We place walking robots with research labs and pilot plants, and our own workshop assembles and maintains them.
We need a full-size, two-legged humanoid robot for handling trials in spaces and with tools made for people.

1. Build 50 a year. The aim is a build cost of €60,000 each or less.
2. Stand 1,700 mm tall, and pass a 650 mm gap with the arms at the sides.
3. Weigh 50 kg, ready to run.
4. Provide 44 driven axes, the number that our whole-body control software addresses. The hands must close on ordinary handles.
5. Carry 5 kg in either hand, including a few seconds with the arm stretched level. The fingertips must reach at least 600 mm from the shoulder.
6. Walk on level floors. Our gait controller asks for 250 deg/s at the knee. At the ankle it asks for 250 deg/s on average over push-off, from 10 degrees toe-up to 20 degrees toe-down.
7. Run from a 48 V battery on board, to suit our chargers. The battery must come out without disturbing the frame.
8. Have an emergency stop to ISO 13850, in reach of a person walking behind. When power goes, no body joint may let go.
9. Hang from our test gantry by two slings with 12 mm shackle pins.
10. Work indoors, dry, at 10 to 35 °C, with people alongside. Joints and cables should lie under smooth covers.
11. See the floor from 1.5 m ahead, and the work in its hands.
12. Let a technician exchange a failed joint drive as one unit, with hand tools.

---

**What 50 kg and a 5 kg load ask of the joints**

I size the legs for 55 kg. With the weight on the ball of one foot, 0.13 m before the ankle, the ankle needs 55 × 9.81 × 0.13 = 70 N m. A bent knee 0.2 m from the load line carries about 50 kg, so 98 N m. Hip roll on one leg holds some 39 kg, the lifted leg included, with its centre about 150 mm to the side: 57 N m. Hip pitch needs about 77 N m with that weight 0.2 m forward.

The handle lies 597 mm from the shoulder. Held level, the load asks 29 N m there, and a 4.8 kg arm adds about 14. The elbow sees 17 N m from the load alone, and the wrist 5.5.

**44 axes from one family of drives**

The split is 7 axes in each arm, 6 in each hand, 6 in each leg, 3 in the waist and 3 in the neck. The 32 body axes get hollow strain wave drives, each with motor, brake, encoder and driver board in one case. Low-ratio planetary drives would be tougher in a fall. But the motor in a 70 mm shoulder drive gives 0.5 N m, so 43 N m needs at least 86:1, beyond one planetary stage. Eight case sizes and three driver boards cover all 32, which serves the cost aim. A failed drive unbolts whole.

Rated and peak torques in N m:
- Shoulder pitch and roll: 30/66 for 43.
- Elbow and upper-arm yaw: 9.6/34 for 17 plus the forearm.
- Forearm twist and wrist pitch: 6.5/11 for 5.5.
- Wrist roll: 6.3/11 for 5.5. The short 40 mm drive gives only 2.8, so this one is longer.
- Hip roll and pitch: 84/194. Hip yaw: 50/102.
- Ankle roll: 30/66 for 55 × 9.81 × 0.04 = 22.
- Waist: 50/102. Bent 45 degrees, the upper body takes about 28; with 5 kg on a level arm as well, about 80.
- Neck: 2.8/4.8 for a 1.2 kg head.

**Keeping heavy drives out of the swinging leg**

A knee drive on the knee's axis is simplest. It is 120 mm across and weighs about 3.3 kg. Raised to 750 mm, it lies 131 mm below the hip instead of 411, which saves 3.3 × (0.411² − 0.131²) = 0.5 kg m² of swing inertia. It turns the shin through a 50 mm crank and a parallel rod. The ankle pitch drive sits in the calf for the same reason.

The knee folds 125 degrees, so the crank starts 27.5 degrees from one dead centre and stops 27.5 from the other. The rod's lever is then 23.1 mm at worst: 190 N m of peak torque puts 8.2 kN into it. The rod is 42CrMo4, 13 × 10 mm at its narrowest shank. At that section, 280 mm long, it buckles at about 29 kN in steel but at about 10 in aluminium, too close to the load. Its eyes see 8,200 / 120 = 68 MPa.

Hung on the drive alone, that force would act 36 mm in front of the output bearing and tilt it with about 295 N m. So the thigh is a fork. A beam lies outside the rod and a screwed cheek inside it, and the cheek holds a second bearing for the crank. The shin turns between both on needle bearings.

**Speed against torque at knee and ankle**

The knee runs at 3,500 rpm / 81 = 259 deg/s; a 101:1 gear would give 208. At the ankle, 5,000 rpm / 81 is 370 deg/s at the crank. A 36 mm crank on a longer lever multiplies torque by 1.455 when standing. Without it the drive's 74 N m peak leaves almost nothing over the 70 needed; with it there are 107. Over push-off the crank turns 42.6 degrees for the foot's 30, so the foot averages 261 deg/s.

The foot's roll axis runs in the drive's bearing and in a second one about 50 mm in front, inside a closed cradle. The foot bracket is 29 mm deep, since it carries the whole pitch moment.

**Hands that hold a handle**

Each finger and thumb has a linear actuator with a self-locking screw, and a link curls the tip with the root. A servo swings the thumb. A 5 kg handle hangs 38 mm from the knuckles: 49 × 0.038 / 4 = 0.47 N m a finger, against 0.45 rated and 1 peak. The screws hold it without current. Finger roots are 7075, so their pins turn in metal; palms and tips are printed.

**Making fifty a year**

Most frames are milled from 7075-T6. Castings would need patterns for many left and right pieces and give less strength. Milling asks for open pockets, rounded inner corners and faces reached from few sides. Drive housings are turned from 6061, with the bearing seat and stator bore on one axis.

The 33 different white shells are PA12, printed with walls of 2.4 mm, or 3 in the face, and painted. Injection moulding would need 33 tools for 50 sets a year; the cost aim rules that out. Printed halves vary, so their locating spigots have 0.3 to 1.2 mm of play. The visor is formed acrylic; soles and finger pads are cut rubber.

**Power, sight and cables**

A 48 V, 10 Ah pack stands between the torso's side plates, with the computer and power board outside them. One cable per limb carries 48 V and CAN from drive to drive, mostly through the hollow shafts. A tube that turns with the output keeps it off the rotor. Slack loops cross the ankles and wrists. The stop button opens two switches in series within 1 s, and spring-applied brakes then close. The model has the button, but not yet that circuit.

A depth camera behind the chest slot, 1,323 mm up, is tilted 25 degrees down. The slot lets it see 49 degrees down, to the floor 1.15 m away.

**Building and opening it**

Drives are closed and run in first. The waist's roll and yaw drives go on their mount and then on the pelvis. Torso, neck and head follow, then the legs, with each knee stacked from the inside, and the arms with their hands. Limb covers go on with each limb; those of trunk and head come last, after the stop test and joint zeroing. Most drives come off by their seat and output screws. A knee drive also needs the thigh cheek, shin and crank off.

**Check against the brief**

1. Cost: not costed; a priced parts list is needed before release. Printed shells and the shared drive family serve it. Volume: processes suit 50 a year.
2. Met: 1,700 mm tall, about 575 wide.
3. Missed. Head 1.2, torso 7.4, waist and pelvis 6.1, and twice 21.1 for limbs make about 57 kg. Brakes and second bearings account for much of it. Nothing cheap sheds 7 kg, so the buyer must say whether 57 will do, plus what the changes under 8 to 10 add. At that mass plus the load, the ankle needs 79 N m, inside its peak. The bent knee needs about 112 and hip pitch about 90, above their rated 100 and 84, so only briefly.
4. Met: 44 axes. Grip on real handles is to be tested.
5. Reach met: about 712 mm. The level 5 kg lies within every peak torque, but above rated at shoulder, elbow and a bent waist; hanging, it is slightly above rated at the fingers. How long they hold it is to be tested.
6. Speeds: 259 and 261 deg/s at 48 V, but not shown on a low pack. Its 13 cells sink below 45 V, where speed in proportion is 243 and 245. The motors' reserve must be worked out before release, and faster windings chosen if it falls short. The ankle falls to 230 at 10 degrees toe-up. Walking is to be tested.
7. Met: the pack slides out behind once the back shell, four screws and its leads are off. Running time is to be tested.
8. The stop button sits on the back, 1,385 mm up, in reach. Holding is missed: all 32 body drives have brakes, with 203 N m at the knee and 94 at the standing ankle, but not all hold the 1.5 times their load that they should. The least margin is at wrist roll, 6.1 N m for about 6, and at a bent waist with the load held out, 81 for about 80. So wrist roll (9 N m), waist (120), shoulder (65) and ankle (119) need stronger, heavier brakes, whose sizes and fit have to be worked out. That makes the wrist roll drive longer, and its end already clears the cuff by under 0.5 mm at 45 degrees of wrist pitch, so the pitch must stop sooner on that side. The thumb's swing servo has no brake. Locked joints do not stop the whole robot toppling. So on a stop the computer sets both feet down before the power goes, and a timer on each of the button's two contacts cuts it after 1 s regardless. Whether the feet are down by then is to be tested. Near people the robot walks in the gantry's slack slings, and only once the horns under 9 bear a fall. ISO 13850 is to be assessed.
9. Missed. The pins fit the 13.5 mm holes of two eyes. But the holes' centres stand only about 7 mm off the back shell, and a shackle's jaws reach about 12 mm from the pin's centre. The eyes must stand 8 mm further out, on horns that bear a caught fall. All 57 kg on one such eye, pulled square to the side 83 mm from the root of a horn 23 mm deep and 8 thick, would make about 190 MPa. That is near the 240 at which the side plate's 6061 may yield, and a fall pulls several times harder. That pull, from the slings' slack and stretch, and wider horns to bear it have to be worked out.
10. Partly missed: the drives of waist yaw, neck, hip roll and wrist roll, the ankles, and cable loops at neck, wrists, ankles and hips stay at least partly open. Smooth elastic sleeves must close them, and their cut and fastening have to be worked out; travel and cooling are then to be tested. Temperature is to be tested.
11. The slot shows the floor from 1.15 m; the camera's own view, of the floor and of the hands' work, is to be tested.
12. Partly met: each drive unbolts as a unit, slowest at the knee. But the larger drives' cables are threaded bare, so a plug must be soldered on afterwards. Crimped contacts, threaded bare and clicked into the plug, must replace the solder; a 15 A type has to be found.

**Brakes and slings come before the first walk**

The model that follows still lacks the stronger brakes and the stop circuit under 8, and the changes under 9, 10 and 12. All of these hold up its release, as do the priced parts list under 1 and the motors' reserve under 6.

design.py (build123d, millimetres) builds the pieces and their assembly, and ends with product, the parts list, where each made piece names the folder of its shop programs. Part 1 of 6:

FILE: design.py
"""Ti5 T1: a 1700 mm electric biped with 44 driven axes. x is to the robot's left, y backward, z up."""
import math
from bisect import bisect
from functools import cache
from itertools import accumulate
from types import SimpleNamespace

from build123d import *


# ---------------------------------------------------------------- axes
WAIST_ROLL_Z, WAIST_PITCH_Z = 1030, 1135
NECK_PITCH_Z, NECK_ROLL_Z = 1444, 1492
SHOULDER_X, SHOULDER_Z, ARM_SPREAD = 174, 1385, 7
ARM_SEAM, ELBOW, FOREARM_SEAM, WRIST_DRIVE, WRIST = 129, 245, 335, 372, 485  # down the arm from the shoulder
ELBOW_Y = -18  # the elbow's axis lies before the arm's line, so that the forearm folds up under a full biceps
WRIST_X = 4  # the wrist roll axis lies this far outside the arm's line
HIP_X, HIP_Z, KNEE_DRIVE_Z, KNEE_Z, CALF_DRIVE_Z, ANKLE_Z = 105, 881, 750, 470, 360, 103

# ---------------------------------------------------------------- joint modules
# A module's z = 0 is the face that bolts to its seat; the output stands out along +z, the motor lies behind.
CLEAR = {1.6: 1.8, 2: 2.4, 2.5: 2.9, 3: 3.4, 4: 4.5, 5: 5.5, 6: 6.6, 8: 9}  # clearance holes
PITCH = {1.6: 0.35, 2: 0.4, 2.5: 0.45, 3: 0.5, 4: 0.7, 5: 0.8, 6: 1, 8: 1.25}
HEAD = {1.6: 3, 2: 3.8, 2.5: 4.5, 3: 5.5, 4: 7, 5: 8.5, 6: 10, 8: 13}  # ISO 4762
KEY = {1.6: 1.5, 2: 1.5, 2.5: 2, 3: 2.5, 4: 3, 5: 4, 6: 5, 8: 6}
SUNK_HEAD = 2.24  # ISO 10642 head, in diameters
BEARINGS = {688: (8, 16, 5), 6800: (10, 19, 5), 6801: (12, 21, 5), 6802: (15, 24, 5), 6803: (17, 26, 5), 6804: (20, 32, 7), 6805: (25, 37, 7), 6004: (20, 42, 12)}
KNEE_BEARING, ROD_BEARING = (20, 37, 17, 18), (15, 26, 9, 12)  # sealed needle bearing NA4904 and sealed spherical bearing GE15: bore, outside, width of the outer ring and of the inner
WRIST_BEARING, ANKLE_BEARING = (8, 22, 11), 6004  # double row 30/8; the second bearing of the foot's roll axis
FIT, PRESS, LEAD_IN = 0.04, 0.02, 0.5  # clearance off a pilot; interference of a pressed part; chamfer at a bore's mouth
DOWEL = 5  # between frames that butt
SPIGOT, RECESS, TIES, O_RING = 2, 1.5, 3, 1  # height of the output's pilots, depth of the housing's, tie screws, seal cord

# Three sizes of driver board. gap: from the end shield; track: inside and outside of the motor's encoder ring; nonius: outside of the output's ring, radius of its reader and width of its poles
SMALL = SimpleNamespace(name="S", d=29, thick=1, hole=6, pcd=24, screw=1.6, room=4, gap=3.5, track=(12, 18), nonius=None, cap=1, eye=8, plug=9.6, plug_at=10, lead=2.4, brake_watts=2)
MEDIUM = SimpleNamespace(name="M", d=47, thick=1.6, hole=12, pcd=40.5, screw=2, room=4, gap=4.2, track=(30, 35.6), nonius=(29, 11.2, 1.28), cap=1.2, eye=14, plug=12, plug_at=16, lead=3.8, brake_watts=5)
LARGE = SimpleNamespace(name="L", d=66, thick=1.6, hole=16, pcd=58, screw=2.5, room=5, gap=4.2, track=(40, 48), nonius=(34.5, 13.5, 1.5), cap=1.4, eye=20, plug=14, plug_at=24, lead=3.8, brake_watts=8)
TUBE_WALL, TUBE_BUSH, SHIELD_PILOT = 0.5, 5, 3  # wall of the wire tubes; length of their bushes; height of the end shield's pilot
SENSOR_GAP, ENCODER, RING_PLAY, POLE_PAIRS = 1.4, 1.2, 0.5, 10  # board to the encoder rings; their thickness; room behind the output's; of the larger motors and their rings
CARRIER_HUB, CARRIER_WEB, RING_HUB, RING_LIP = 3.5, 0.6, 3, 0.5  # the motor ring's steel carrier: seat on the shaft, and web; the output ring's hub, and its lip on the tube's end
COUNTER_PLATE, BRAKE_DISC, BRAKE_PLAY, BRAKE_THREAD = 1, 1.4, 0.1, 5  # the brake's own steel plate; its disc; the play on each side of the disc when it is lifted; depth of its tapped holes
SHIM = 0.2  # behind the rotor's rear bearing; chosen at assembly to leave 0.02 to 0.05 of end play
# Spring-applied brakes: outside, length, N m, grams
BRAKES = {"A": (27, 10, 0.06, 18), "B": (34, 10, 0.1, 32), "C": (46, 12, 0.35, 80), "D": (46, 14, 0.6, 100), "E": (46, 14, 0.8, 105), "F": (65, 15, 1.5, 230), "G": (65, 19, 2.5, 280), "H": (27, 10, 0.06, 18)}
# DIN 471, by shaft: thickness, groove diameter, shaft beyond the groove, height and width of the lugs, width opposite the gap, plier holes
CIRCLIPS = {8: (0.8, 7.6, 0.6, 3.2, 2.4, 1.5, 1.2), 10: (1, 9.6, 1.1, 3.3, 3, 1.8, 1.5), 12: (1, 11.5, 0.8, 3.3, 3.4, 1.8, 1.7), 15: (1, 14.3, 1.1, 3.6, 3.4, 2.2, 1.7),
            17: (1, 16.2, 1.2, 3.8, 3.4, 2.3, 1.7), 20: (1.2, 19, 1.5, 4, 4, 2.6, 2), 25: (1.2, 23.9, 1.7, 4.4, 4, 3, 2)}
GROOVE_PLAY, GROMMET = 0.1, (1.25, 1)  # a circlip's groove is this much wider than it; reach and thickness of a grommet's lips


def module_size(name, d, plate, gear, seat, output, reducer, motor, bearing, tube, bore, driver, rating, grams):
    m = SimpleNamespace(name=name, kit=name, d=d, ring=d, sunk=False, plate=plate, gear=gear, bearing=bearing, tube=tube, bore=bore, driver=driver, grams=grams)
    m.spigot, m.seat_pcd, m.seat_screw, m.seat_count = seat
    m.out, m.pilot, m.out_pcd, m.out_screw, m.out_count, m.dowel, m.pad = output
    m.frame, m.ratio = reducer
    m.stator, m.stack, m.winding, m.air_gap, m.rotor, m.torque = motor
    m.rated, m.peak, m.speed = rating
    m.shaft, m.race, m.width = BEARINGS[bearing]
    m.seat = m.race + 0.02  # both outer rings are bonded with retaining compound, the rear one on its shim
    m.rise = plate + m.seat_screw + 0.5  # the output face clears the seat's screw heads
    m.teeth = round(2.54 * m.frame, 1)  # pitch diameter
    m.lip = RECESS * (m.teeth > m.stator - 8)  # a gear that fills its case runs behind the bearing, and the seal gets a lip of its own
    m.mouth = RECESS - gear + m.lip + 0.5  # the flexspline's open end
    m.web = 2 if d < 90 else 2.5
    m.floor = -gear + RECESS - m.web - 0.5  # behind the housing's bulkhead
    m.stack_top = m.floor - 1 - (m.winding - m.stack) / 2
    m.back = m.floor - 2 - m.winding  # the housing's rear face
    m.brake, m.brake_length, m.hold, m.brake_grams = BRAKES[name]
    m.bed = m.back + (m.winding - m.stack) / 2 - m.brake_length  # the floor of the end shield; the brake's nose reaches in under the end windings
    m.shield = m.bed - m.web
    m.board = m.shield - driver.gap
    m.end = m.board - driver.thick - driver.room - driver.cap
    m.rings = m.board + SENSOR_GAP  # the face of the encoder rings
    m.shaft_end = m.rings + (RING_HUB + RING_PLAY if driver.nonius else ENCODER + 0.1)
    m.cam = round(m.mouth + 0.16 * m.teeth, 1)  # the wave generator's front face, where its circlip lies
    m.nose = m.cam + CIRCLIPS[m.shaft][0] + GROOVE_PLAY + CIRCLIPS[m.shaft][2]
    m.flats, m.collar = m.shaft - (0.8 if d < 55 else 1), m.shaft + 2
    return m


#                    d  plate gear   spigot, circle, screws  output, pilot, circle, screws, dowel, pad   frame, ratio   stator, stack, length, gap, rotor, N m
A = module_size("A", 40, 3, 10, (30, 35.5, 2, 4), (26, 10, 19, 2.5, 4, 2, 4), (8, 101), (30, 6, 14, 19.5, 13, 0.045), 688, 5, 5.6, SMALL, (2.8, 4.8, 270), 75)
B = module_size("B", 52, 4, 13, (40, 47, 2.5, 4), (36, 14, 27, 3, 4, 2.5, 4), (11, 101), (40, 8, 16, 25.5, 17, 0.1), 6800, 6.5, 7.1, SMALL, (6.5, 11, 240), 140)
C = module_size("C", 60, 4, 16, (47, 55, 2.5, 6), (42, 16, 33, 3, 4, 2.5, 8), (14, 101), (50, 8, 16, 35, 26, 0.25), 6801, 8, 9, MEDIUM, (9.6, 34, 222), 200)
D = module_size("D", 70, 5, 17, (56, 64.5, 3, 6), (50, 20, 39, 4, 6, 3, 7), (17, 101), (60, 10, 19, 43, 33, 0.5), 6802, 11, 12, MEDIUM, (30, 66, 204), 300)
E = module_size("E", 80, 6, 18, (66, 74.5, 3, 6), (60, 22, 49, 4, 6, 4, 8), (20, 101), (70, 10, 20, 51, 40, 0.75), 6803, 13, 14, MEDIUM, (50, 102, 180), 420)
F = module_size("F", 97, 8, 22, (80, 90.5, 4, 6), (74, 26, 60, 5, 6, 5, 10), (25, 101), (85, 13, 24, 63, 51, 1.4), 6804, 14, 15, LARGE, (84, 194, 216), 760)
G = module_size("G", 120, 8, 29, (99, 111, 5, 8), (92, 30, 52, 6, 10, 6, 10), (32, 81), (100, 15, 27, 75, 62, 2.4), 6805, 18, 19, LARGE, (100, 190, 259), 1450)  # geared for walking; its driver's current sets both torques
H = module_size("H", 40, 3, 17, (30, 35.5, 2, 4), (26, 10, 19, 2.5, 4, 2, 5), (11, 101), (30, 12, 20, 19.5, 13, 0.09), 688, 5, 5.6, SMALL, (6.3, 11, 240), 125)  # A, lengthened for the wrist
SIZES = A, B, C, D, E, F, G, H
E81 = SimpleNamespace(**{**vars(E), "kit": "E81", "ratio": 81, "rated": 34, "peak": 74, "speed": 370})  # E for the ankle's pitch: only its kit of reducer and motor differs
FAST_WOUND = G, E81  # knee and ankle swing at every step, so their stators have fewer turns of thicker wire
MOTOR_GRAMS = {"A": (28, 6), "B": (60, 14), "C": (83, 33), "D": (138, 54), "E": (192, 72), "F": (332, 120), "G": (505, 177), "H": (46, 12)}  # stator, rotor


def kin(m):
    """The size whose brake, motor encoder ring, shim, tube bush, O-ring and rear cap a module takes: H has those of A."""
    return A if m.name == "H" else m


def deep(m):
    """The same module in a seat that fills the whole height under its output: a wider, stiffer ring with countersunk screws."""
    return SimpleNamespace(**{**vars(m), "plate": m.rise - 0.5, "ring": round(m.seat_pcd + SUNK_HEAD * m.seat_screw + 2), "sunk": True})


B_DEEP, C_DEEP, D_DEEP, E_DEEP, F_DEEP, G_DEEP, H_DEEP = map(deep, SIZES[1:])

# ---------------------------------------------------------------- skin
# Rows: height, x from, x to, front, back, fullness (back, front), parting between the front and rear shells
WALL, INSET, BOND = 2.4, 1.2, 0.05  # shell wall, inset panel, glue line
SEAM, DOME_BLEND = 0.3, 14  # gap round an inset; radius at the foot of the domes on thigh and calf


def centred(rows, parting=0):
    return [(z, -half, half, front, back, n, parting) for z, half, front, back, n in rows]


def parted(rows, parting=0):
    return [(*row, parting) for row in rows]


HEAD_PARTING = -14
HEAD_ROWS = centred([(1481, 23, -62, 0, 2.2), (1488, 38, -74, 16, 2.2), (1502, 53, -84, 42, 2.3), (1517, 61, -89, 60, 2.3), (1547, 70, -94, 79, 2.3), (1577, 74, -96, 88, 2.3),
                     (1607, 75, -96, 91, 2.3), (1637, 75, -92, 89, 2.3), (1655, 72, -86, 83, 2.3), (1670, 64, -77, 73, 2.3), (1683, 53, -63, 58, 2.3), (1694, 36, -46, 36, 2.2),
                     (1700, 17, -30, 8, 2.1)], HEAD_PARTING)
VISOR_LINE = [(-48, 1507, 38), (48, 1507, 38), (84, 1622), (84, 1654), (38, 1673, 110), (-38, 1673, 110), (-84, 1654), (-84, 1622)]
VISOR_BACK, VISOR = -24, 1.5  # where it ends at the temples; its thickness
VISOR_CHEEK = [(-110, 1518), (-66, 1518), (-60.5, 1526, 12), (-58, 1549, 80), (-47, 1574, 40), (-36, 1584, 20), (VISOR_BACK, 1587.5), (VISOR_BACK, 1600), (-110, 1600)]  # y, z: along the cheeks the rebate's edge is cut square, where it would run out to a feather
EAR = SimpleNamespace(y=12, z=1578, d=44, x=76.5)
NECK_OPENING, SENSOR_OPENING = (36, -31, 33, 1515), (48, 1552, 1648)  # half width, then from and to
HORN_FULLNESS = {1052: 5, 1072: 4.2, 1100: 2.45}  # beside the waist the chest's front is squarer, so that its horns stand before the hip pods
TORSO_ROWS = centred([(z, half, front, back, (3, HORN_FULLNESS.get(z, 2.5))) for z, half, front, back in
                      [(1052, 72, -42, 54), (1072, 83, -58, 60), (1100, 90.5, -97, 67), (1156, 109, -97.5, 76), (1216, 124, -98, 86), (1255, 131, -98.5, 90), (1290, 134, -99, 93), (1330, 134, -99, 94),
                       (1375, 134, -91, 90), (1410, 134, -78, 79), (1430, 132, -66, 68), (1440, 115, -59, 61), (1447, 90, -52, 54), (1450, 70, -46, 48)]])
CHEST_FLAT = 0.88  # the chest's front is flattened at this share of its curve
BELLY_LINE = [(-62, 1040), (62, 1040), (66, 1261, 21), (0, 1266, 400), (-66, 1261, 21)]
WAIST_NOTCH = [(-52, 1040), (52, 1040), (45, 1090, 14), (0, 1102, 110), (-45, 1090, 14)]
SKIRT_LINE = [(-36, 1040), (-39, 1066, 30), (-46, 1083, 5), (100, 1083), (100, 1040)]  # y, z: behind the horns the torso ends higher, so that it rolls over the hip pods and turns over the roll drive
SKIRT_CORNER = [(48, 1051), (58, 1055), (62, 1063), (90, 1066), (90, 1040), (48, 1040)]  # the horns' sides rise, to pass over the hip pods as the waist bends
COLLAR, COLLAR_LINE = 76, [(-62, 1455), (-38, 1435, 30), (38, 1435, 30), (62, 1455)]  # the neck opening and the saddle that it lies in
SCOOP, ARMHOLE = (-117.5, 1499.5, 100), 82  # y, z and radius of the hollow under the chin; diameter
SLOT_HALF, SLOT_Z, SLOT_HIGH, SLOT_Y = 49, 1318, 12, -104  # the depth camera's window, under a hood
HOOD_TOP, HOOD_BACK, WINDOW = (-94, 1358), -85, 2
HOOD_POCKET = (46, -100.7, 1338)  # half width, front and top of the room for the camera's brow
POD, POD_TOP, POD_LID, PELVIS_BOTTOM, PELVIS_DECK, PELVIS_HALF = 88, 1046.5, 1.2, 970.5, 1014, 155
PELVIS_LINE = [(48, -47, 8), (76, -30), (140, 6), (PELVIS_HALF, 6, 4), (PELVIS_HALF, 46, 14), (118, 64, 30), (60, 73, 20)]  # the left half of its plan
WELL, APRON, ROLL_DRUM, ROLL_DRUM_END = (53, -43.5, 60.5), (40.5, 1000), 95, 130  # the waist column's well: half width, front, back; half width and top of the wall before it
HUB_COVER = [(50, 0), (50, 11), (48.5, 12.5), (31, 12.5), (31, 18), (34, 19), (34, 25), (32.5, 26.5), (0, 26.5)]  # radius, height over the thigh frame
DRUM_SLOTS, DRUM_SLOT_COUNT = (123, 136, 4.2), 32  # from and to along x, and width; evenly pitched round it
DRUM_SKIRT, DRUM_WINDOW = (93.2, 101.6), 39  # x and bore of the skirt that covers the seat and its screws; half width of the window for the seat's neck
DRUM_SEAM = 152  # x of the turned line round it
THIGH_ROWS = parted([(527, 70.5, 168, -66, 34, 2.9), (560, 68.5, 171, -67, 42, 2.9), (615, 64, 177, -69, 50, 2.9), (675, 58, 188, -73, 61, 2.9), (720, 55, 197, -78, 69, 3.1),
                     (758, 54, 202, -79, 71, 3.2), (772, 51, 203, -77, 71, 3.2), (815, 51, 203, -62, 70, 3.2), (850, 52, 201, -59, 66, 3.4), (882, 54, 196, -59, 62, 3.6)])  # its front draws in at the top, to pass under the pelvis
THIGH_TOP = [(40, 810), (60, 823, 25), (84, 829, 60), (156, 880, 45), (190, 868, 25), (210, 845), (210, 900), (40, 900)]
THIGH_ARCH = [(84, 520), (160, 520), (148, 561, 14), (93, 561, 14)]
THIGH_INSET_LINE = [(40, 574), (125, 593, 32), (141, 780, 20), (88, 776, 120), (40, 759)]
THIGH_REAR_TOP = [(10, 900), (10, 850, 20), (80, 766), (80, 900)]  # y, z: room for the hip roll drive
THIGH_HOLLOW = [(26, 520), (26, 551, 10), (80, 551), (80, 520)]  # y, z: the hollow of the knee
FOLD = 0.52  # behind the knee, the calf keeps this share of its distance from it, so that the leg folds
THIGH_DOME = [(150, 66), (201, 66), (210, 64), (216, 55), (219.5, 40), (221.5, 20), (222, 0)]  # x, radius: over the knee drive
KNEE_ROWS = parted([(424, 68, 156, -60, 14, 3.4), (436, 63, 160, -69, 14, 3.5), (470, 62, 161, -75, 14, 3.6), (490, 64, 158, -74, 14, 3.6), (516, 68, 152, -68, 14, 3.6)])
KNEE_FACE = [(55, 436), (78, 429, 40), (108, 424.5, 140), (140, 428, 40), (170, 436), (170, 474), (152, 487, 12), (148, 515, 14), (79, 515, 12), (77, 486, 10), (55, 474)]
KNEE_TRIM = [(-51, 520), (-54.5, 485.5, 2), (0, 485.5), (0, 520)]  # y, z: its outer edge is cut square, where it would run out to a feather
SHIN_ROWS = parted([(z, x0, x1, front, back, (3.9, 3)) for z, x0, x1, front, back in
                    [(173, 79, 133, -30, 36), (182, 74, 140, -33, 43), (224, 71, 149, -38, 52), (269, 65, 155, -45, 58), (314, 57, 158, -51, 62), (360, 55, 158, -53, 62),
                     (395, 56, 157, -51, 56), (409, 60, 154, -48, 50), (419, 64, 151, -45, 46)]])
SHIN_NOTCH = [(70, 430), (70, 395, 24), (142, 395, 24), (142, 430)]
SHIN_INSET_LINE = [(45, 217), (116, 217, 8), (120, 290, 300), (118, 402), (106, 402), (108, 277, 12), (45, 268)]
CALF_DOME = [(84, 45), (62, 45), (52, 37), (47, 22), (45, 0)]  # x, radius: over the ankle pitch drive
ROD_SLOT = 128, 294  # the ankle rod leaves the calf beyond this x, under this z
SHIN_HEEL = 190  # the rear shell ends here, above the ankle roll drive
SOLE = 8
# About the leg's centre. The outer side slopes straight up to the flat top, and the inner is a little fuller
FOOT_ROWS = parted([(-30, -33, 42, -163, 75, (5, 4.6)), (SOLE + 1, -42.5, 43.5, -168, 78, (5, 4.6)), (19, -44.5, 43.5, -169, 79, (5, 4.4)), (28, -45, 41.5, -164, 78, (5, 4.2)), (35, -44.5, 39.5, -148, 76, (5, 4)),
                    (48, -42.5, 35, -112, 71, (5, 4)), (60, -37.5, 30, -80, 64, (5, 4)), (72.5, -28, 24, -48, 54, (5, 4))], -34)
FOOT_COLLAR = [(-31, 80), (-28, 66, 6), (8, 55, 20), (90, 49)]  # y, z: behind the instep it is cut down, so that it rolls under disc, fork and lever
# The arm's rows are measured from the shoulder, along the arm
SHOULDER_ROWS = parted([(-128, -36, 34.5, -44, 37, (2.6, 3)), (-90, -40, 36, -45, 40, (2.7, 3)), (-66, -45, 38, -46, 44, (3, 3.2)), (-35, -42, 39, -47, 47, (3.6, 4)),
                        (0, -40, 39.5, -47, 48, (4.6, 4.8)), (18, -37, 36.5, -46, 47, (4.6, 4.8)), (30, -29, 29, -45, 46, (4.8, 4.8)), (37, -20, 20, -43, 43, (4.6, 4.8)), (41, -10, 10, -39, 37, 4)])
SHOULDER_PARTING, SHOULDER_STEP, SHOULDER_CABLE = -2, -32, 35.5  # the shells part at this y, but above this z at the slot of the shoulder bracket; y of the slot for the cable
SHOULDER_INSET_LINE = [(-55, -135), (1, -135), (1, -66, 3), (-22, -64, 60), (-55, -68)]
BICEPS_ROWS = parted([(-219, -26.5, 27, -30, 40, (5, 2.6)), (-210, -29, 27.5, -33, 40, (5, 2.6)), (-192, -34, 29.5, -38, 40, (4.4, 2.7)), (-178, -33.5, 31, -40, 40, (3.6, 2.8)),
                      (-155, -34, 33, -42, 39, (2.9, 2.9)), (-130, -35, 34, -43, 37, (2.6, 3))])
BICEPS_INSET_LINE = [(-55, -120), (-55, -177), (-2, -167, 2), (1, -120)]
CROOK = (15, -212.5), (-40, -202.5)  # y, z: its floor, which the bent forearm comes up to
FOREARM_PARTING = -9
FOREARM_ROWS = parted([(-333.5, -34, 38, -32, 33, (3.5, 2.7)), (-305, -39, 40.5, -35, 35, (3.5, 3)), (-285, -41.5, 41.3, -41, 35, (3.8, 3.6)), (-265, -43.3, 41.5, -50, 35, (4.4, 5)),
                       (-250, -43.5, 41.3, -53.5, 35, (5, 6)), (-232, -43.5, 41, -53.5, 35, (5, 6)), (-210, -43.5, 41, -53.5, 35, (5, 6))], FOREARM_PARTING)
ELBOW_CHEEKS, CHEEK_FEET = ((-44.7, 61, 8), (42.5, 54, 12)), ((-80, -246), (60, -252))  # the two cheeks over the drum's ends: x of the side, diameter, radius of the edge; y, z to which they slope
ELBOW_SLOT, FOREARM_LIP, FOREARM_BACK = (-31.2, 29), -236, -248  # between the cheeks; the shell's top edge there, in front and behind
CUFF_FACE, GUARD_FACE = 18, 29  # both sides of the wrist frame
# Along the arm: z, half depth, x of the crown, fullness
CUFF_ROWS = [(z, -half, half, x, CUFF_FACE + 9, n, CUFF_FACE - 0.2) for z, half, x, n in [(-449.5, 21, -16, 2.8), (-439, 25.5, -21.5, 2.8), (-396, 32, -28, 3.2), (-368, 33, -31, 3.3), (-336.5, 32, -33, 3)]]
GUARD_ROWS = [(z, -half, half, GUARD_FACE - 9, x, n, GUARD_FACE + 0.2) for z, half, x, n in
              [(-521, 13, 44, 3), (-514, 23, 50, 3.5), (-494, 32, 53, 4.4), (-430, 32, 53, 4.4), (-372, 32, 52, 4.4), (-348, 27, 49, 3.6), (-337, 18, 42, 3)]]
GUARD_TIP = [(GUARD_FACE, -504), (40, -523), (GUARD_FACE, -523)]  # cut back, for the hand
GUARD_STRIP_LINE = [(38, -508, 4), (47, -508, 4), (46, -358, 4), (37, -358, 4)]
PALM_SIDE, HAND_SIDE_LINE = -10, [(-12, -41), (11, -41, 2), (20, -124), (-12, -124)]  # how far the back of the hand wraps round; where it leaves the palm bare
# About the wrist roll axis: z, half width, x of the back
HAND_ROWS = [(z, -half, half, -30, x, 5.5, PALM_SIDE) for z, half, x in [(-123, 43.5, 33), (-80, 44, 33.5), (-45, 44, 32), (-34, 43.5, 29), (-28, 43, 25)]]

PELVIS_SEAT, PELVIS_BACK, PELVIS_RIB = 979, 50.5, 989  # hip yaw seats; the plate's rear face; top of its rear rib
PELVIS_POST, POST_TOP = (37, 52, 28), 1006  # the two posts that back the waist mount: from and to along x, front; their top
MOUNT_Z, MOUNT_THICK = 979, 17
MOUNT_BOLTS, MOUNT_DOWELS = {5: [(x, MOUNT_Z) for x in (-30, -11, 11, 30)], 6: [(-44, 998), (44, 998)]}, [(-45, 987), (45, 987)]
COLUMN_SEAT, COLUMN_TOP, COLUMN_NECK, COLUMN_FLANGE = 1057, 1082, 38, 66
COLUMN = SimpleNamespace(out=COLUMN_NECK, pilot=14.5, out_pcd=28, out_screw=5, out_count=4, dowel=4, pad=12, rise=9)  # the face on top of the waist neck
TORSO_IN, TORSO_PLATE, TORSO_HALF_DEPTH, YOKE_Z, YOKE_BASE = 36, 8, 45, 1338, 10
TRAY_Z, TRAY, TRAY_BOLTS, YOKE_BOLTS = 1180, 8, (-32, 32), (-24, 0, 24)
BATTERY, BATTERY_BOLTS, BATTERY_PLUG = (71.6, 110, 146), [(10, 1205), (30, 1205)], (58, 1232)  # its socket lies behind the side plate
LIFTING_EYE, HORN_ROOT = (84, 1416, 28, 13.5), (1312, 28)  # y, z, outside and hole; where its horn leaves a torso plate: z on the rear edge, y on the top
RESISTOR, RESISTOR_Y, RESISTOR_PITCH = (49, 28, 15), -61, (39.7, 21.4)  # the brake resistor, under the tray's front
RESISTOR_BOLTS = [(way * RESISTOR_PITCH[0] / 2, RESISTOR_Y + way * RESISTOR_PITCH[1] / 2) for way in (1, -1)]
RACK_Z, RACK_PITCH = 1272, (80, 70)  # computer and power board: centre height, screws apart in y, before a tenth is taken off, and in z
COMPUTER, POWER_BOARD, BOARD_SPACER = (48, 100, 110), (100, 112), 6
RACK_BOLTS = [(u * RACK_PITCH[0] / 2 * 0.9, RACK_Z + v * RACK_PITCH[1] / 2) for u in (-1, 1) for v in (-1, 1)]
BRANCHES = {"waist": (15, 2), "left leg": (15, 6), "right leg": (15, 6), "left arm": (8, 2.5), "right arm": (8, 2.5), "neck": (2, 0.5)}  # A: fuse and working current
WRIST_FUSE = 3  # A, in the tail that leaves each elbow
POWER_PLUGS = {"waist": (0, -46), "left leg": (-21, -46), "right leg": (21, -46), "left arm": (-8, 47), "right arm": (18, 47), "neck": (5, 47), "battery": (-42, -18), "computer": (-40, 19),
               "stop": (-24, 50), "left fan": (-45, -4), "right fan": (-45, 4), "resistor": (43, -20)}  # on the board: forward and up from its middle
CAMERA, CAMERA_AT, CAMERA_TILT = (90, 25, 25), (-94.5, 1323), 25  # y, z of the middle of its face; degrees that it looks down, at the floor and the hands' work
CAMERA_BOLTS, CAMERA_BAR, CAMERA_BAR_Z = [(-22.5, 0), (22.5, 0)], 11, -22  # about the camera's face: its screws; the bar's thickness, and the height of the bar's own screws
CAMERA_SEAT, CAMERA_FOOT = CAMERA[1] + CAMERA_BAR, 6  # the bar lies this far behind that face, on a nose of each torso plate; half height of its ends
FAN, FAN_PITCH, FAN_SPOTS, FAN_Y = 40, 32, [(-75, 1275), (75, 1275)], 70
STOP_Z, STOP_PANEL = 1385, (87, 90)
PORTS, PORT = {"Power button": (-20, 1240), "Charge socket": (20, 1240)}, 16  # on the back, in the plane of the stop button
IMU_SPOT, IMU_BOLTS = (0, 23), [(-15, 23), (15, 23)]
NECK_SEAT, NECK_MOUNT_FRONT, NECK_MOUNT_THICK, NECK_MOUNT_BOLTS = 1410.5, -34, 12, [(-10, -28), (10, -28)]
NECK_PITCH_SEAT, NECK_ROLL_SEAT, HEAD_PLATE = 17.5, 18, 5
EYES_Z, LIDAR_Z, SENSOR_PITCH = 1570, 1622, 44
SHOULDER_FACE, SHOULDER_ROLL_SEAT = 119, 22.5
ARM_RIBS, ARM_RIB_HALF, ARM_RIB_SPAN = (14, 19, 22), 25, (39, 108.5)  # the upper arm bracket's ribs: inner faces of their steps, outer face; from the shoulder to a cutter's width short of the seat
ELBOW_SEAT, ELBOW_RIB, ELBOW_FRONT, ELBOW_STEP, FOREARM_LEG = 19, -2, 16.2, (2, -218), (27, 32)
WRIST_SEAT, WRIST_CRANK, WRIST_ROLL_SEAT, WRIST_BOSS, WRIST_ROD = 25, 23, 23, (33, 45), (36.25, 41.25)
WRIST_SCREW = 10, 19  # length of its shoulder, and in all
HIP_ROLL_SEAT, HIP_YAW_PAD, HIP_PAD, DRUM, DRUM_END = 82.5, 10, 12, 105, 166
HIP_PEDESTAL, THIGH_HUB = (13.5, 23, 6.5), 101  # half height, reach from the pitch drive's seat and root radius; diameter of the thigh frame's top
HIP_CABLE_Z, POD_DUCT = 938, (42, 20)  # the cable passes the hip yaw bracket at this height; y and diameter of its duct behind the pod
# The knee's rod works in the middle of a fork: the thigh's beam lies outside it and a screwed cheek inside, and the cheek carries a second bearing for the crank
KNEE_SEAT, THIGH_BEAM, THIGH_REAR, KNEE_FRONT = 126, (117, 148), 22, -31
THIGH_BRIDGE, THIGH_WEB, WEB_POSTS = (815, 827, -36), (-3, 6, 11), ((520, 550), (597, 613), (672, 688))  # the bridge under the hip: from, to and front; the web behind the rod: front of its posts, of its wall, and rear; the posts along z
CHEEK, CHEEK_BOSSES, CHEEK_TOP = (75, 82.5), ((64, 52), (70, 60)), 829  # its plate along x; inner face and diameter of the two steps round each bearing
CHEEK_BOLTS, CHEEK_DOWELS = [(4, 528), (4, 605), (4, 680), (-26, 821), (12, 821)], [(4, 542), (-7, 821)]
DOWEL_POSITION = 0.04  # the zone for those dowels' holes in frame and cheek, so that any cheek goes on any frame
KNEE_BAR, KNEE_BAR_X, KNEE_BAR_Z = (-66, -60.5), (69, 124), (515.3, 523)  # the bar that ties cheek and beam together before the rod's eye
KNEE_NOSE, KNEE_BAR_SCREWS = 6, [(x, sum(KNEE_BAR_Z) / 2) for x in (76, 120)]  # width of the beam's nose
KNEE_CRANK, KNEE_CRANK_LEAD, KNEE_PAD = 50, 27.5, 9  # radius; degrees forward of upright; thickness on the drive's output
CRANK_BOLTS, CRANK_DOWEL, CRANK_LOBE = [(43, 29.5), (17, 35)], (30, 32, 8), 21  # where the crank's cheek is screwed and dowelled to it; diameter round each screw
KNEE_EYE, KNEE_EAR, KNEE_HUB, KNEE_SHANK, KNEE_BELLY, KNEE_ROD = 38, 34, 44, 13, 16, 10  # outside of the rod's eyes, of the ears beside them and of the shin's hub; the rod's widths and thickness
KNEE_SLOT = KNEE_SEAT - G.rise - KNEE_PAD - ROD_BEARING[3] - 0.2, KNEE_SEAT - G.rise - KNEE_PAD  # the rod's bearings lie in it, in the crank and in the shin
KNEE_THRUST, KNEE_LIP = (26, 44, 1.5), 1.5  # polymer thrust washer on each side of the shin; the shoulder behind each needle bearing
KNEE_TONGUE, KNEE_SHAFT = (CHEEK[1] + KNEE_THRUST[2], THIGH_BEAM[0] - KNEE_THRUST[2]), KNEE_BEARING[0]
KNEE_SHAFT_HOLE, KNEE_PIN_HOLE = (6, 16), (5, 12)  # thread and depth
KNEE_WASHER = 35, 4  # on the ends of shaft and crank axle: it clamps a needle bearing's inner ring, and shuts the outer ring in against its lip
CALF_SEAT, SHIN_BEAM, SHIN_FRONT, SHIN_REAR, SHIN_CLIP = 116.5, (94.5, 122.5), -20, 14, (108, 203)
FORK_TOP, FORK_FACE, FORK_BOLTS, FORK_DOWELS = 88, 21, [(-12, 2.5), (12, 2.5)], [(-16, -6.5), (16, -6.5)]  # height and half width of the face that butts on the shin
ANKLE_CRANK, ANKLE_CRANK_RISE, ANKLE_LEVER, ANKLE_ARM = 36, 2, 10, 45  # radius; degrees over level; thickness of the crank; outer face of the cradle's side lever
ANKLE_PIN, ANKLE_EYE, LEVER_TAIL = (51, 23), 20, (40, -30, 5)  # y, z of the rod's pin on the side lever, and diameter round it; the lever's tail: its inner face, its end and the radius at its root
LEVER_BRACE = 33.5, 21, 8.5  # the gusset that carries the lever's upper edge into the seat: its outer face, its top and its reach behind the seat; it passes under the fork's arch
ANKLE_RANGE, ANKLE_RATING = (-45, 30), (49, 107, 254)  # rated and peak N m and degrees a second at the foot, through crank and lever, when the robot stands
ANKLE_JOG, ANKLE_SHANK = 62, (ANKLE_EYE, 12, 4)  # the rod's jog above its lower eye; the rod's width, its thickness above the jog and the jog's inside radius
FORK_RIM = 2.5, 1.2  # width and height of the rib round its front
FORK_WAIST, FORK_HOLLOW = (8, 30, 7, 62, 8), 18  # a hollow in the rear of each cheek, for the cradle's lever as the toe goes down: from and to along y and z, radius; how far it runs in from the side
ANKLE_SEAT, FORK_IN, FORK_CHEEK, FORK_HALF, ANKLE_LUG = 25, 36, 6, 11, (26.5, 35.6)
# The cradle is a closed frame: two bars run forward from the roll drive's seat, past the pitch pivots, to a plate that carries the foot's second bearing
CRADLE_BAR, CRADLE_FRONT, ANKLE_DISC, ANKLE_PLATE = 11.5, -13.5, 67, 14  # half height of the bars, and their front ends; diameter and thickness of the plate
PLATE_BOLTS, PLATE_DOWELS = [(x, 0) for x in (-29.4, 29.4)], [(x, -7.5) for x in (-29.4, 29.4)]
PLATE_HOLES = 39, 12, 1.5, 8  # the circle, count and size of the holes through which its bearing is pushed out; its middle hole
FOOT_PLATE, FOOT_BLOCK, FOOT_NECK = 8, (19, CRADLE_FRONT + 1), 15  # half width and front of the foot bracket; half width of its neck, which passes the cradle's bars as the foot rolls
FOOT_BOLTS = [(x, y) for x in (-12, 12) for y in (-7.5, 11.5)]
FOOT_COVER_SCREWS, FOOT_RECESS = [(0, -125), (-24, -55), (24, -55), (0, 52)], 4.5
KNEE_PIVOT = SimpleNamespace(d=ROD_BEARING[0], length=26.8, head=19, head_high=1.5, washer=3)  # the rod's pins
# Low-head shoulder screws: the shoulder's diameter and length, the thread and its length, and how deep the shoulder is let into its lever
FULCRUMS = {"Ankle rod screw": (12, 9, 8, 7, 1.8), "Ankle pivot screw": (12, 10, 8, 7, 2.5), "Wrist rod screw": (6, 5.5, 4, 4, 0)}
END_PLAY, SHAFT_F7 = 0.25, 0.025  # on each side of the wrist rod's eyes; what runs in a bush is this much under size
BUSH_FLANGE, ANKLE_THRUST, ANKLE_PLAY = (20, 1), (12, 18, 1), 0.1  # the ankle's bushes have a flange under the screw's head, and its rod a polymer washer on the other side; the play at each
BUSHES = {"Ankle": (12, 5), "Wrist": (6, 5)}  # ISO 3547, in H7 housings 2 over the bore: bore, and length, which is the rod's thickness

# Where the shells are screwed to the frames
HEAD_SCREWS = [(-24, 1540), (24, 1540), (0, 1655)]
CHEST_SCREWS = [(-20, 1371), (20, 1371)]
BACK_SCREWS = [(x, z) for x in (-40, 40) for z in (1205, 1300)]
PELVIS_SCREWS = [(-42, MOUNT_Z), (42, MOUNT_Z)]
SHOULDER_SCREWS = [(x, z) for x in (-10, 10) for z in (-52, -65)]
BICEPS_SCREWS, BICEPS_LEG, BICEPS_CABLE = [(14, -146), (14, -168)], 27, (-14, 21)
FOREARM_SCREWS = {side: [(FOREARM_PARTING + 7 * side, z) for z in (-292, -312)] for side in (-1, 1)}
CUFF_SCREWS, GUARD_SCREWS = [(0, -406), (0, -436)], [(0, -417), (0, -446)]
HUB_SCREWS = [(26 * math.cos(a), 26 * math.sin(a)) for a in map(math.radians, (0, 120, 240))]
THIGH_SCREWS = {THIGH_REAR: [(138, 604), (138, 640)], THIGH_WEB[2]: [(104, 605), (104, 680)], G_DEEP.ring / 2: [(KNEE_SEAT - G_DEEP.plate / 2, KNEE_DRIVE_Z)]}  # by the y of the face that they go into
KNEE_SCREWS = [(130, 471), (130, 491)]
SHIN_SCREWS = [(x, z) for x in (95, 113) for z in (198, 210)]
# Where the rear shells are screwed to the front ones
HEAD_JOINS = [(x, z) for half, z in ((50, 1520), (46, 1676)) for x in (-half, half)]
TORSO_JOINS = [(x, z) for half, z in ((79, 1098), (104, 1175), (122, 1300), (84, 1436)) for x in (-half, half)]
PELVIS_JOINS = [(-58, 993), (58, 993)]
SHOULDER_JOINS = [(-34, -50), (30, -50)]
BICEPS_JOINS = [(-25, -170), (28, -150)]
FOREARM_JOINS = [(-34, -285)]
THIGH_JOINS = [(61, 796), (196, 830), (68.5, 632), (165, 580)]
SHIN_JOINS = [(69, 304), (151, 304), (78.5, 208), (147, 405)]
POST, STOUT_POST, POST_BORE, POST_FLOOR, TAPPED = 8, 13, 6, 2, 7  # screw posts: outside, and that of the long ones in thigh and knee cap; counterbore, floor; depth of their holes in the frames

# ---------------------------------------------------------------- hand, about the wrist roll axis; its back looks along +x
PALM_TOP, PALM_END, PALM_HALF, PALM_FACE, PALM_BACK = -28, -121, 40, -9, 21
KNUCKLE, FINGER_PITCH, FINGER_HALF = (17, -130), 19, 8
FINGERS, FINGER_YS = ("index", "middle", "ring", "little"), [FINGER_PITCH * (k - 1.5) for k in range(4)]
FINGER = SimpleNamespace(name="Finger", joint=(-3, -50), tip=(-16, -47), span=80, lean=0, short=4)  # middle joint from the knuckle, tip from the middle joint; degrees of curl and of the actuator's lean; pad short of the tip
THUMB = SimpleNamespace(name="Thumb", joint=(0, -36), tip=(-6, -32), span=45, lean=28, short=7)
ROOT_BEVEL, ROOT_SLOT, ROOT_FORK = 1.2, (5, 6.5), (10, 11.5)  # a root bone's edges; width and floor of its channel for rod and link; width of its fork, and its reach above the middle joint
LINK_PIVOT, HORN, LINK_THICK = (5.7, -4), (-7, -6), 1.52  # from the knuckle: the curl link's pin and the actuator's pin
ACTUATOR, ACTUATOR_NOSE, ACTUATOR_EYE = (10, 10, 36), 12, 51.5  # case; its lower end and its tail pin above the knuckle
THUMB_AXIS, THUMB_REACH, THUMB_HALF, THUMB_SPLAY, THUMB_KNUCKLE_Z, THUMB_SWING = (-2, -33), 47, 11.5, 63, -88, 70
GRIP = (-21, -112)  # x, z: the middle of a handle in the closed fingers
FINGER_TORQUE, SERVO_TORQUE = (0.45, 1), (0.2, 0.6)  # N m, rated and peak
SERVO, SERVO_TOP, SERVO_HORN = (12, 23, 22), -36, (11, 6, 2.5)  # the horn's reach, width and thickness
SERVO_SCREWS, SERVO_ROOM, THUMB_LEAD_Z = [(-25.5, -41), (-18.5, -55)], 0.3, -48  # y, z of the two M2 that hold it from behind; the room round it; where the thumb's lead crosses to the palm
THUMB_LOOP = 11  # the lead hangs so far down there, and pays out as the thumb swings
THUMB_HEEL, THUMB_RIDGE = 12, (22.5, -41.5, 7.5)  # the thumb base's inner face; where its slope begins, and its half width there
THUMB_LUGS, THUMB_LUG, THUMB_PIN = ((-70, -59), (-92.4, -86.4)), 11, (4, 28)  # the thumb base's two lugs along z, and their diameter; the pin through them and the palm's knuckle
ACTUATOR_SWING = 7.3  # from the actuator's axis to the floor of its pocket, which leaves it room to swing about its tail pin
PAD, PAD_SEAT = (16, 9, 3), 6.5  # a fingertip's rubber pad; its seat, from the tip's axis
HAND_BOLTS, HAND_TONGUE, HAND_COVER_SCREWS = [(0, -11), (0, 0), (0, 11)], (8, 17), [(-19, -94), (19, -94)]
HAND_BAND_SCREW, HAND_BAND_SEAT = [(2, -32.5)], 41.8  # x, z of the screw through the cover's band on each edge of the hand, and y under its head
HAND_BOARD, HAND_BOARD_AT, HAND_BOARD_SCREWS = (56, 30), (12, -52), [(-24, 0), (24, 0)]

HAND_PLUGS = [(-22, 10), (-13, 10), (-17, 3), *[(0.8 * y, -11) for y in FINGER_YS]]  # bus, thumb, thumb servo and fingers

# ---------------------------------------------------------------- sculpted bodies
UPRIGHT = Plane((0, 0, 0), x_dir=(0, 0, 1), z_dir=(0, 1, 0))  # rows run up z
SIDEWAYS = Plane((0, 0, 0), x_dir=(0, 0, 1), z_dir=(1, 0, 0))  # rows run up z, and the halves part across x


def section(x, y0, y1, z0, z1, n, mid, side, flat):
    """The outline across X at x: y0 to y1 wide at height mid, z0 to z1 high. n: 2 an ellipse, 3 full, 6 nearly square. flat under 1 flattens the lower half."""
    y, half, edges = (y0 + y1) / 2, (y1 - y0) / 2, []
    for high, power, crop in zip((z1 - mid, z0 - mid), n, (1, flat)):
        turns = [k * math.pi / 400 for k in range(401)]
        rise = [abs(math.sin(t)) ** (2 / power) if 0 < k < 400 else 0 for k, t in enumerate(turns)]
        if crop < 1:
            rise = [r / (r ** 30 + crop ** 30) ** (1 / 30) for r in rise]
        fine = [(x, y + half * math.copysign(abs(math.cos(t)) ** (2 / power), math.cos(t)), mid + high * r) for t, r in zip(turns, rise)]
        run = [0, *accumulate(math.dist(a, b) for a, b in zip(fine, fine[1:]))]
        spots = [(bisect(run, s := run[-1] * k / 12) - 1, s) for k in range(1, 12)]
        points = [Vector(fine[0]), *(Vector(fine[i]) + (Vector(fine[i + 1]) - Vector(fine[i])) * ((s - run[i]) / (run[i + 1] - run[i])) for i, s in spots), Vector(fine[-1])]
        ways = [Vector(0, 0, way * high).normalized() * (run[-1] / 12) for way in (1, -1)]
        edges.append(Edge.make_spline(points, ways, parameters=list(range(13)), scale=False))
    return Wire([edges[side < 0], Edge.make_line((x, y0, mid), (x, y1, mid))] if side else edges)


def rounded(row, depth):
    """Rows that close an end with a dome of that depth."""
    x, y0, y1, z0, z1, n, mid = row
    y = (y0 + y1) / 2
    return [(x + depth * (1 - math.sqrt(1 - f * f)), y + (y0 - y) * f, y + (y1 - y) * f, mid + (z0 - mid) * (0.45 + 0.55 * f), mid + (z1 - mid) * (0.45 + 0.55 * f), n, mid) for f in (0.3, 0.45, 0.6, 0.75, 0.87, 0.96, 1)]


def even(rows):
    """Rows at even steps, on curves that pass through the given ones and never overshoot them."""
    flat = [(*r[:5], *(r[5] if isinstance(r[5], tuple) else (r[5], r[5])), r[6]) for r in rows]
    steps = [math.hypot(b[0] - a[0], max(abs(v - u) for u, v in zip(a[1:5], b[1:5]))) for a, b in zip(flat, flat[1:])]
    rates = [[(v - u) / h for u, v in zip(a, b)] for a, b, h in zip(flat, flat[1:], steps)]
    slopes = [rates[0], *([2 * p * q / (p + q) if p * q > 0 else 0 for p, q in zip(a, b)] for a, b in zip(rates, rates[1:])), rates[-1]]
    out, count = [], min(max(round(sum(steps) / 16), 12), 30)
    for i in range(count):
        s, k = i * sum(steps) / (count - 1), 0
        while k < len(steps) - 1 and s > steps[k]:
            s, k = s - steps[k], k + 1
        t, h = s / steps[k], steps[k]
        r = [(1 + 2 * t) * (1 - t) ** 2 * a + t * (1 - t) ** 2 * h * p + t * t * (3 - 2 * t) * b + t * t * (t - 1) * h * q for a, b, p, q in zip(flat[k], flat[k + 1], slopes[k], slopes[k + 1])]
        out.append((*r[:5], (r[5], r[6]), r[7]))
    return out


def sunk(rows, depth, closed):
    """The rows of the surface that lies depth under the skin. It stops short of a closed end and runs past an open one."""
    out = []
    for k, row in enumerate(rows):
        a, b = rows[max(k - 1, 0)], rows[min(k + 1, len(rows) - 1)]
        slopes = [(b[i] - a[i]) / (b[0] - a[0]) * (1 if i % 2 else -1) for i in range(1, 5)]
        lean = sum(slopes) / 4
        shift = -depth * lean / math.hypot(1, lean) * (abs(lean) ** 2 / (1 + abs(lean) ** 2)) * (closed[k > len(rows) / 2] or 0 < k < len(rows) - 1)
        out.append([row[0] + shift, *(row[i] + (depth * math.hypot(1, s) + s * shift) * (1 if i % 2 else -1) for i, s in zip(range(1, 5), slopes)), *row[5:]])
    for k, way, shut in ((0, 1, closed[0]), (-1, -1, closed[1])):
        if shut:
            out[k][0] = rows[k][0] + way * max(depth, way * (out[k][0] - rows[k][0]))
        else:
            out[k][0] = rows[k][0] - way * 0.1 * depth
    return out


def body(rows, depth=0.0, side=0, closed=(False, False), flat=1.0, at=UPRIGHT):
    """A smooth solid through the rows, or the one that lies depth under it. side -1 or 1 gives the front or rear half; an inner half reaches past the parting."""
    rows = even(rows)
    if depth:
        rows = [(*r[:6], r[6] - side * 0.2 * depth) for r in sunk(rows, depth, closed)]
    return Solid.make_loft([at * section(*r, side, flat) for r in rows])


# ---------------------------------------------------------------- features that many pieces share
BASE = (Align.CENTER, Align.CENTER, Align.MIN)
CUT, KEEP = Mode.SUBTRACT, Mode.INTERSECT


def frame(origin, z, x):
    return Plane(origin, x_dir=x, z_dir=z)


X, Y, Z = Vector(1, 0, 0), Vector(0, 1, 0), Vector(0, 0, 1)


def circle_of(pcd, count):
    """A bolt circle that is symmetric about x and leaves x itself free for a dowel."""
    return [(pcd / 2 * math.cos(a), pcd / 2 * math.sin(a)) for a in (math.pi * (2 * k + 1) / count for k in range(count))]


def half_section(points):
    """The (radius, z) section of a turned piece."""
    with BuildSketch(Plane.XZ) as sketch:
        Polygon(*points, align=None)
    return sketch.sketch


def ring_section(inner, outer, z0, z1):
    return half_section([(inner / 2, z0), (outer / 2, z0), (outer / 2, z1), (inner / 2, z1)])


def outline(plane, corners, discs=(), holes=()):
    """A sketch on plane: a polygon whose corners (u, v) or (u, v, radius) may be rounded, with discs (u, v, d) added and holes taken out."""
    with BuildSketch(plane) as sketch:
        if corners:
            turn = sum(a[0] * b[1] - a[1] * b[0] for a, b in zip(corners, [*corners[1:], corners[0]]))
            Polygon(*[c[:2] for c in corners][::1 if turn > 0 else -1], align=None)
            for u, v, radius in (c for c in corners if len(c) > 2):
                fillet(sketch.vertices().sort_by_distance((u, v, 0))[0], radius)
        for group, mode in ((discs, Mode.ADD), (holes, CUT)):
            for u, v, d in group:
                with Locations((u, v)):
                    Circle(d / 2, mode=mode)
    return sketch.sketch


def slab(axis, start, end, corners=(), discs=(), holes=(), mode=Mode.ADD):
    """Extrudes an outline from start to end along an axis. The outline's (u, v) are (y, z) along x, (x, z) along y and (x, y) along z."""
    plane, way = {"x": (Plane.YZ.offset(start), X), "y": (Plane.XZ.offset(-start), Y), "z": (Plane.XY.offset(start), Z)}[axis]
    extrude(outline(plane, corners, discs, holes), end - start, dir=way, mode=mode)


def rectangle(u0, u1, v0, v1, radius=0):
    return [(u, v, radius) if radius else (u, v) for u, v in ((u0, v0), (u1, v0), (u1, v1), (u0, v1))]


def tangent(point, disc, side):
    """Where a line from point touches the disc (u, v, d): on its left (1) or right (-1), seen from the point."""
    du, dv = point[0] - disc[0], point[1] - disc[1]
    angle = math.atan2(dv, du) - side * math.acos(disc[2] / 2 / math.hypot(du, dv))
    return disc[0] + disc[2] / 2 * math.cos(angle), disc[1] + disc[2] / 2 * math.sin(angle)


def lobe(corners, disc):
    """An open line of corners, closed by tangents to a disc."""
    first, last = corners[0], corners[-1]
    side = 1 if (first[0] - last[0]) * (disc[1] - last[1]) - (first[1] - last[1]) * (disc[0] - last[0]) < 0 else -1
    return [tangent(first, disc, side), *corners, tangent(last, disc, -side), disc[:2]], [disc]


def belt(discs):
    """The corners of a line that runs tight round the discs (u, v, d), which are listed anticlockwise; and the discs."""
    corners = []
    for a, b in zip(discs, [*discs[1:], discs[0]]):
        angle = math.atan2(b[1] - a[1], b[0] - a[0]) - math.acos((a[2] - b[2]) / 2 / math.dist(a[:2], b[:2]))
        corners += [(u + d / 2 * math.cos(angle), v + d / 2 * math.sin(angle)) for u, v, d in (a, b)]
    return corners, discs


def drill(plane, spots, d, depth, mouth=0.0):
    """Holes into the piece from plane, against its normal; mouth is the diameter of a 90 degree countersink or lead-in."""
    line = [(0, 0), (mouth / 2, 0), (d / 2, (d - mouth) / 2)] if mouth else [(0, 0), (d / 2, 0)]
    tool = Solid.revolve(Face(Wire.make_polygon([(r, 0, z) for r, z in [*line, (d / 2, -depth), (0, -depth)]])), 360, Axis.Z)
    add([plane.location * Pos(u, v) * tool for u, v in spots], mode=CUT)


def flipped(plane, depth=0.0):
    """The same place seen from the other side, depth further along the normal."""
    return frame(plane.origin + plane.z_dir * depth, -plane.z_dir, plane.x_dir)


def seat_holes(m, plane, lead=LEAD_IN):
    """Where a module bolts on: the bore for its spigot and the screw holes. plane is the module's own; the ring lies on its +z side."""
    drill(flipped(plane), [(0, 0)], m.spigot, m.plate, m.spigot + 2 * lead if lead else 0)
    drill(plane.offset(m.plate), circle_of(m.seat_pcd, m.seat_count), CLEAR[m.seat_screw], m.plate, SUNK_HEAD * m.seat_screw * m.sunk)


def pad_holes(m, plane, thick, lead=LEAD_IN, blind=False):
    """Where a link bolts to a module's output: pilot bore, dowel hole and countersunk screws. plane is the output face."""
    drill(flipped(plane), [(0, 0)], m.pilot, SPIGOT + 0.5 if blind else thick, m.pilot + 2 * lead if lead else 0)
    drill(flipped(plane), [(-m.out_pcd / 2, 0)], m.dowel + 0.02, thick if thick < 8 else 5)
    drill(plane.offset(thick), circle_of(m.out_pcd, m.out_count), CLEAR[m.out_screw], thick, SUNK_HEAD * m.out_screw)


# ---------------------------------------------------------------- standard parts
def make_cap_screw(d, length):
    """ISO 4762"""
    with BuildPart() as screw:
        revolve(half_section([(0, -length), (0.38 * d, -length), (d / 2, 0.12 * d - length), (d / 2, 0), (HEAD[d] / 2, 0), (HEAD[d] / 2, 0.9 * d), (HEAD[d] / 2 - 0.1 * d, d), (0, d)]), Axis.Z)
        with BuildSketch(Plane.XY.offset(d)):
            RegularPolygon(KEY[d] / 2, 6, major_radius=False)
        extrude(amount=-0.55 * d, mode=CUT)
    return screw.part


def make_sunk_screw(d, length):
    """ISO 10642"""
    with BuildPart() as screw:
        revolve(half_section([(0, -length), (0.4 * d, -length), (d / 2, 0.1 * d - length), (d / 2, (1 - SUNK_HEAD) * d / 2), (SUNK_HEAD * d / 2, 0), (0, 0)]), Axis.Z)
        with BuildSketch():
            RegularPolygon(0.32 * d, 6, major_radius=False)
        extrude(amount=-0.44 * d, mode=CUT)
    return screw.part


def make_ring(inner, outer, length):
    """A plain sleeve standing on z = 0: bushes, spacers and magnet rings."""
    with BuildPart() as ring:
        revolve(ring_section(inner, outer, 0, length), Axis.Z)
    return ring.part


def make_spring_pin(d, length):
    """ISO 8752, as fitted."""
    wall = 0.2 * d
    with BuildPart() as pin:
        Cylinder(d / 2, length, align=BASE)
        chamfer(pin.edges().filter_by(GeomType.CIRCLE), wall / 2)
        Cylinder(d / 2 - wall, length, align=BASE, mode=CUT)
        slab("z", 0, length, rectangle(0, d, -0.15, 0.15), mode=CUT)
    return pin.part


def make_dowel(d, length):
    """ISO 2338"""
    with BuildPart() as pin:
        Cylinder(d / 2, length, align=BASE)
        chamfer(pin.edges().filter_by(GeomType.CIRCLE), 0.08 * d)
    return pin.part


def make_knurled_pin(d, length):
    """A hinge pin; the straight knurl at its rear end bites into a plastic wall."""
    with BuildPart() as pin:
        add(make_dowel(d, length))
        with Locations((0, 0, length - 3)), PolarLocations(d / 2 - 0.05, 8):
            Box(0.2, 0.2, 2.6, rotation=(0, 0, 45), align=BASE)
    return pin.part


def make_circlip(d):
    """DIN 471, as it sits in its groove."""
    thick, groove, _, lug, wide, back, hole = CIRCLIPS[d]
    r, across = groove / 2, wide / 2 + hole
    with BuildPart() as clip:
        with BuildSketch():
            with Locations((0, 0.2 * back)):
                Circle(r + 0.8 * back)
            with Locations((0, -0.6 * r)):
                Rectangle(2 * (wide + hole), r + lug, align=(Align.CENTER, Align.MAX))
            Circle(r + lug, mode=KEEP)
            Circle(r, mode=CUT)
            Rectangle(2 * hole, r + 2 * lug, align=(Align.CENTER, Align.MAX), mode=CUT)
            with Locations([(way * across, -math.sqrt((r + lug - hole) ** 2 - across ** 2)) for way in (1, -1)]):
                Circle(hole / 2, mode=CUT)
        extrude(amount=thick)
    return clip.part


def make_bearing_inner(bore, outside, width):
    return make_ring(bore, bore + 0.32 * (outside - bore), width)


def make_bearing_outer(bore, outside, width):
    return make_ring(bore + 0.32 * (outside - bore) + 0.5, outside, width)


# ---------------------------------------------------------------- joint module: bought parts
def tie_spots(m):
    return circle_of(m.seat_pcd, TIES)


def board_spots(driver):
    return [(0, driver.pcd / 2), (0, -driver.pcd / 2)]


def plug_spots(driver):
    """The bus comes in at the first place and goes on from the second."""
    return [(driver.plug_at, 0), (-driver.plug_at, 0)]


def tail_holes(driver):
    """For the plus and the minus core of each soldered tail; the small board has a socket at its inlet."""
    out, aside, d = (1.9, 1.6, 1) if driver is SMALL else (1.6, 2.1, 1.5)
    return [(x + math.copysign(out, x), way * aside, d) for x, _ in plug_spots(driver)[driver is SMALL:] for way in (-1, 1)]


def lead_spot(driver):
    """Where the motor's leads pass the end shield and the brake."""
    return driver.d / 2 - 2.5, 0


def seal_bore(m):
    return m.stator - 5


def split_line(m):
    """Where the output bearing's outer ring meets the circular spline."""
    return -5 if m.lip else -round(0.5 * m.gear, 1)


def cup_floor(m):
    return split_line(m) - 0.5 if m.lip else -round(0.12 * m.gear, 1)


def make_output_bearing(m):
    """The crossed roller bearing's outer ring, with the spigot and tapped holes by which the module is mounted."""
    low, r, v = split_line(m), m.out / 2 + 0.1, -0.3 * split_line(m)
    with BuildPart() as ring:
        revolve(half_section([(r, low), (m.d / 2, low), (m.d / 2, -0.3), (m.d / 2 - 0.3, 0), ((m.spigot - FIT) / 2, 0), ((m.spigot - FIT) / 2, SPIGOT - 0.3), (m.spigot / 2 - 0.3, SPIGOT),
                              (r, SPIGOT), (r, low / 2 + v), (r + v, low / 2), (r, low / 2 - v)]), Axis.Z)
        drill(Plane.XY, circle_of(m.seat_pcd, m.seat_count), m.seat_screw, -low)
    return ring.part
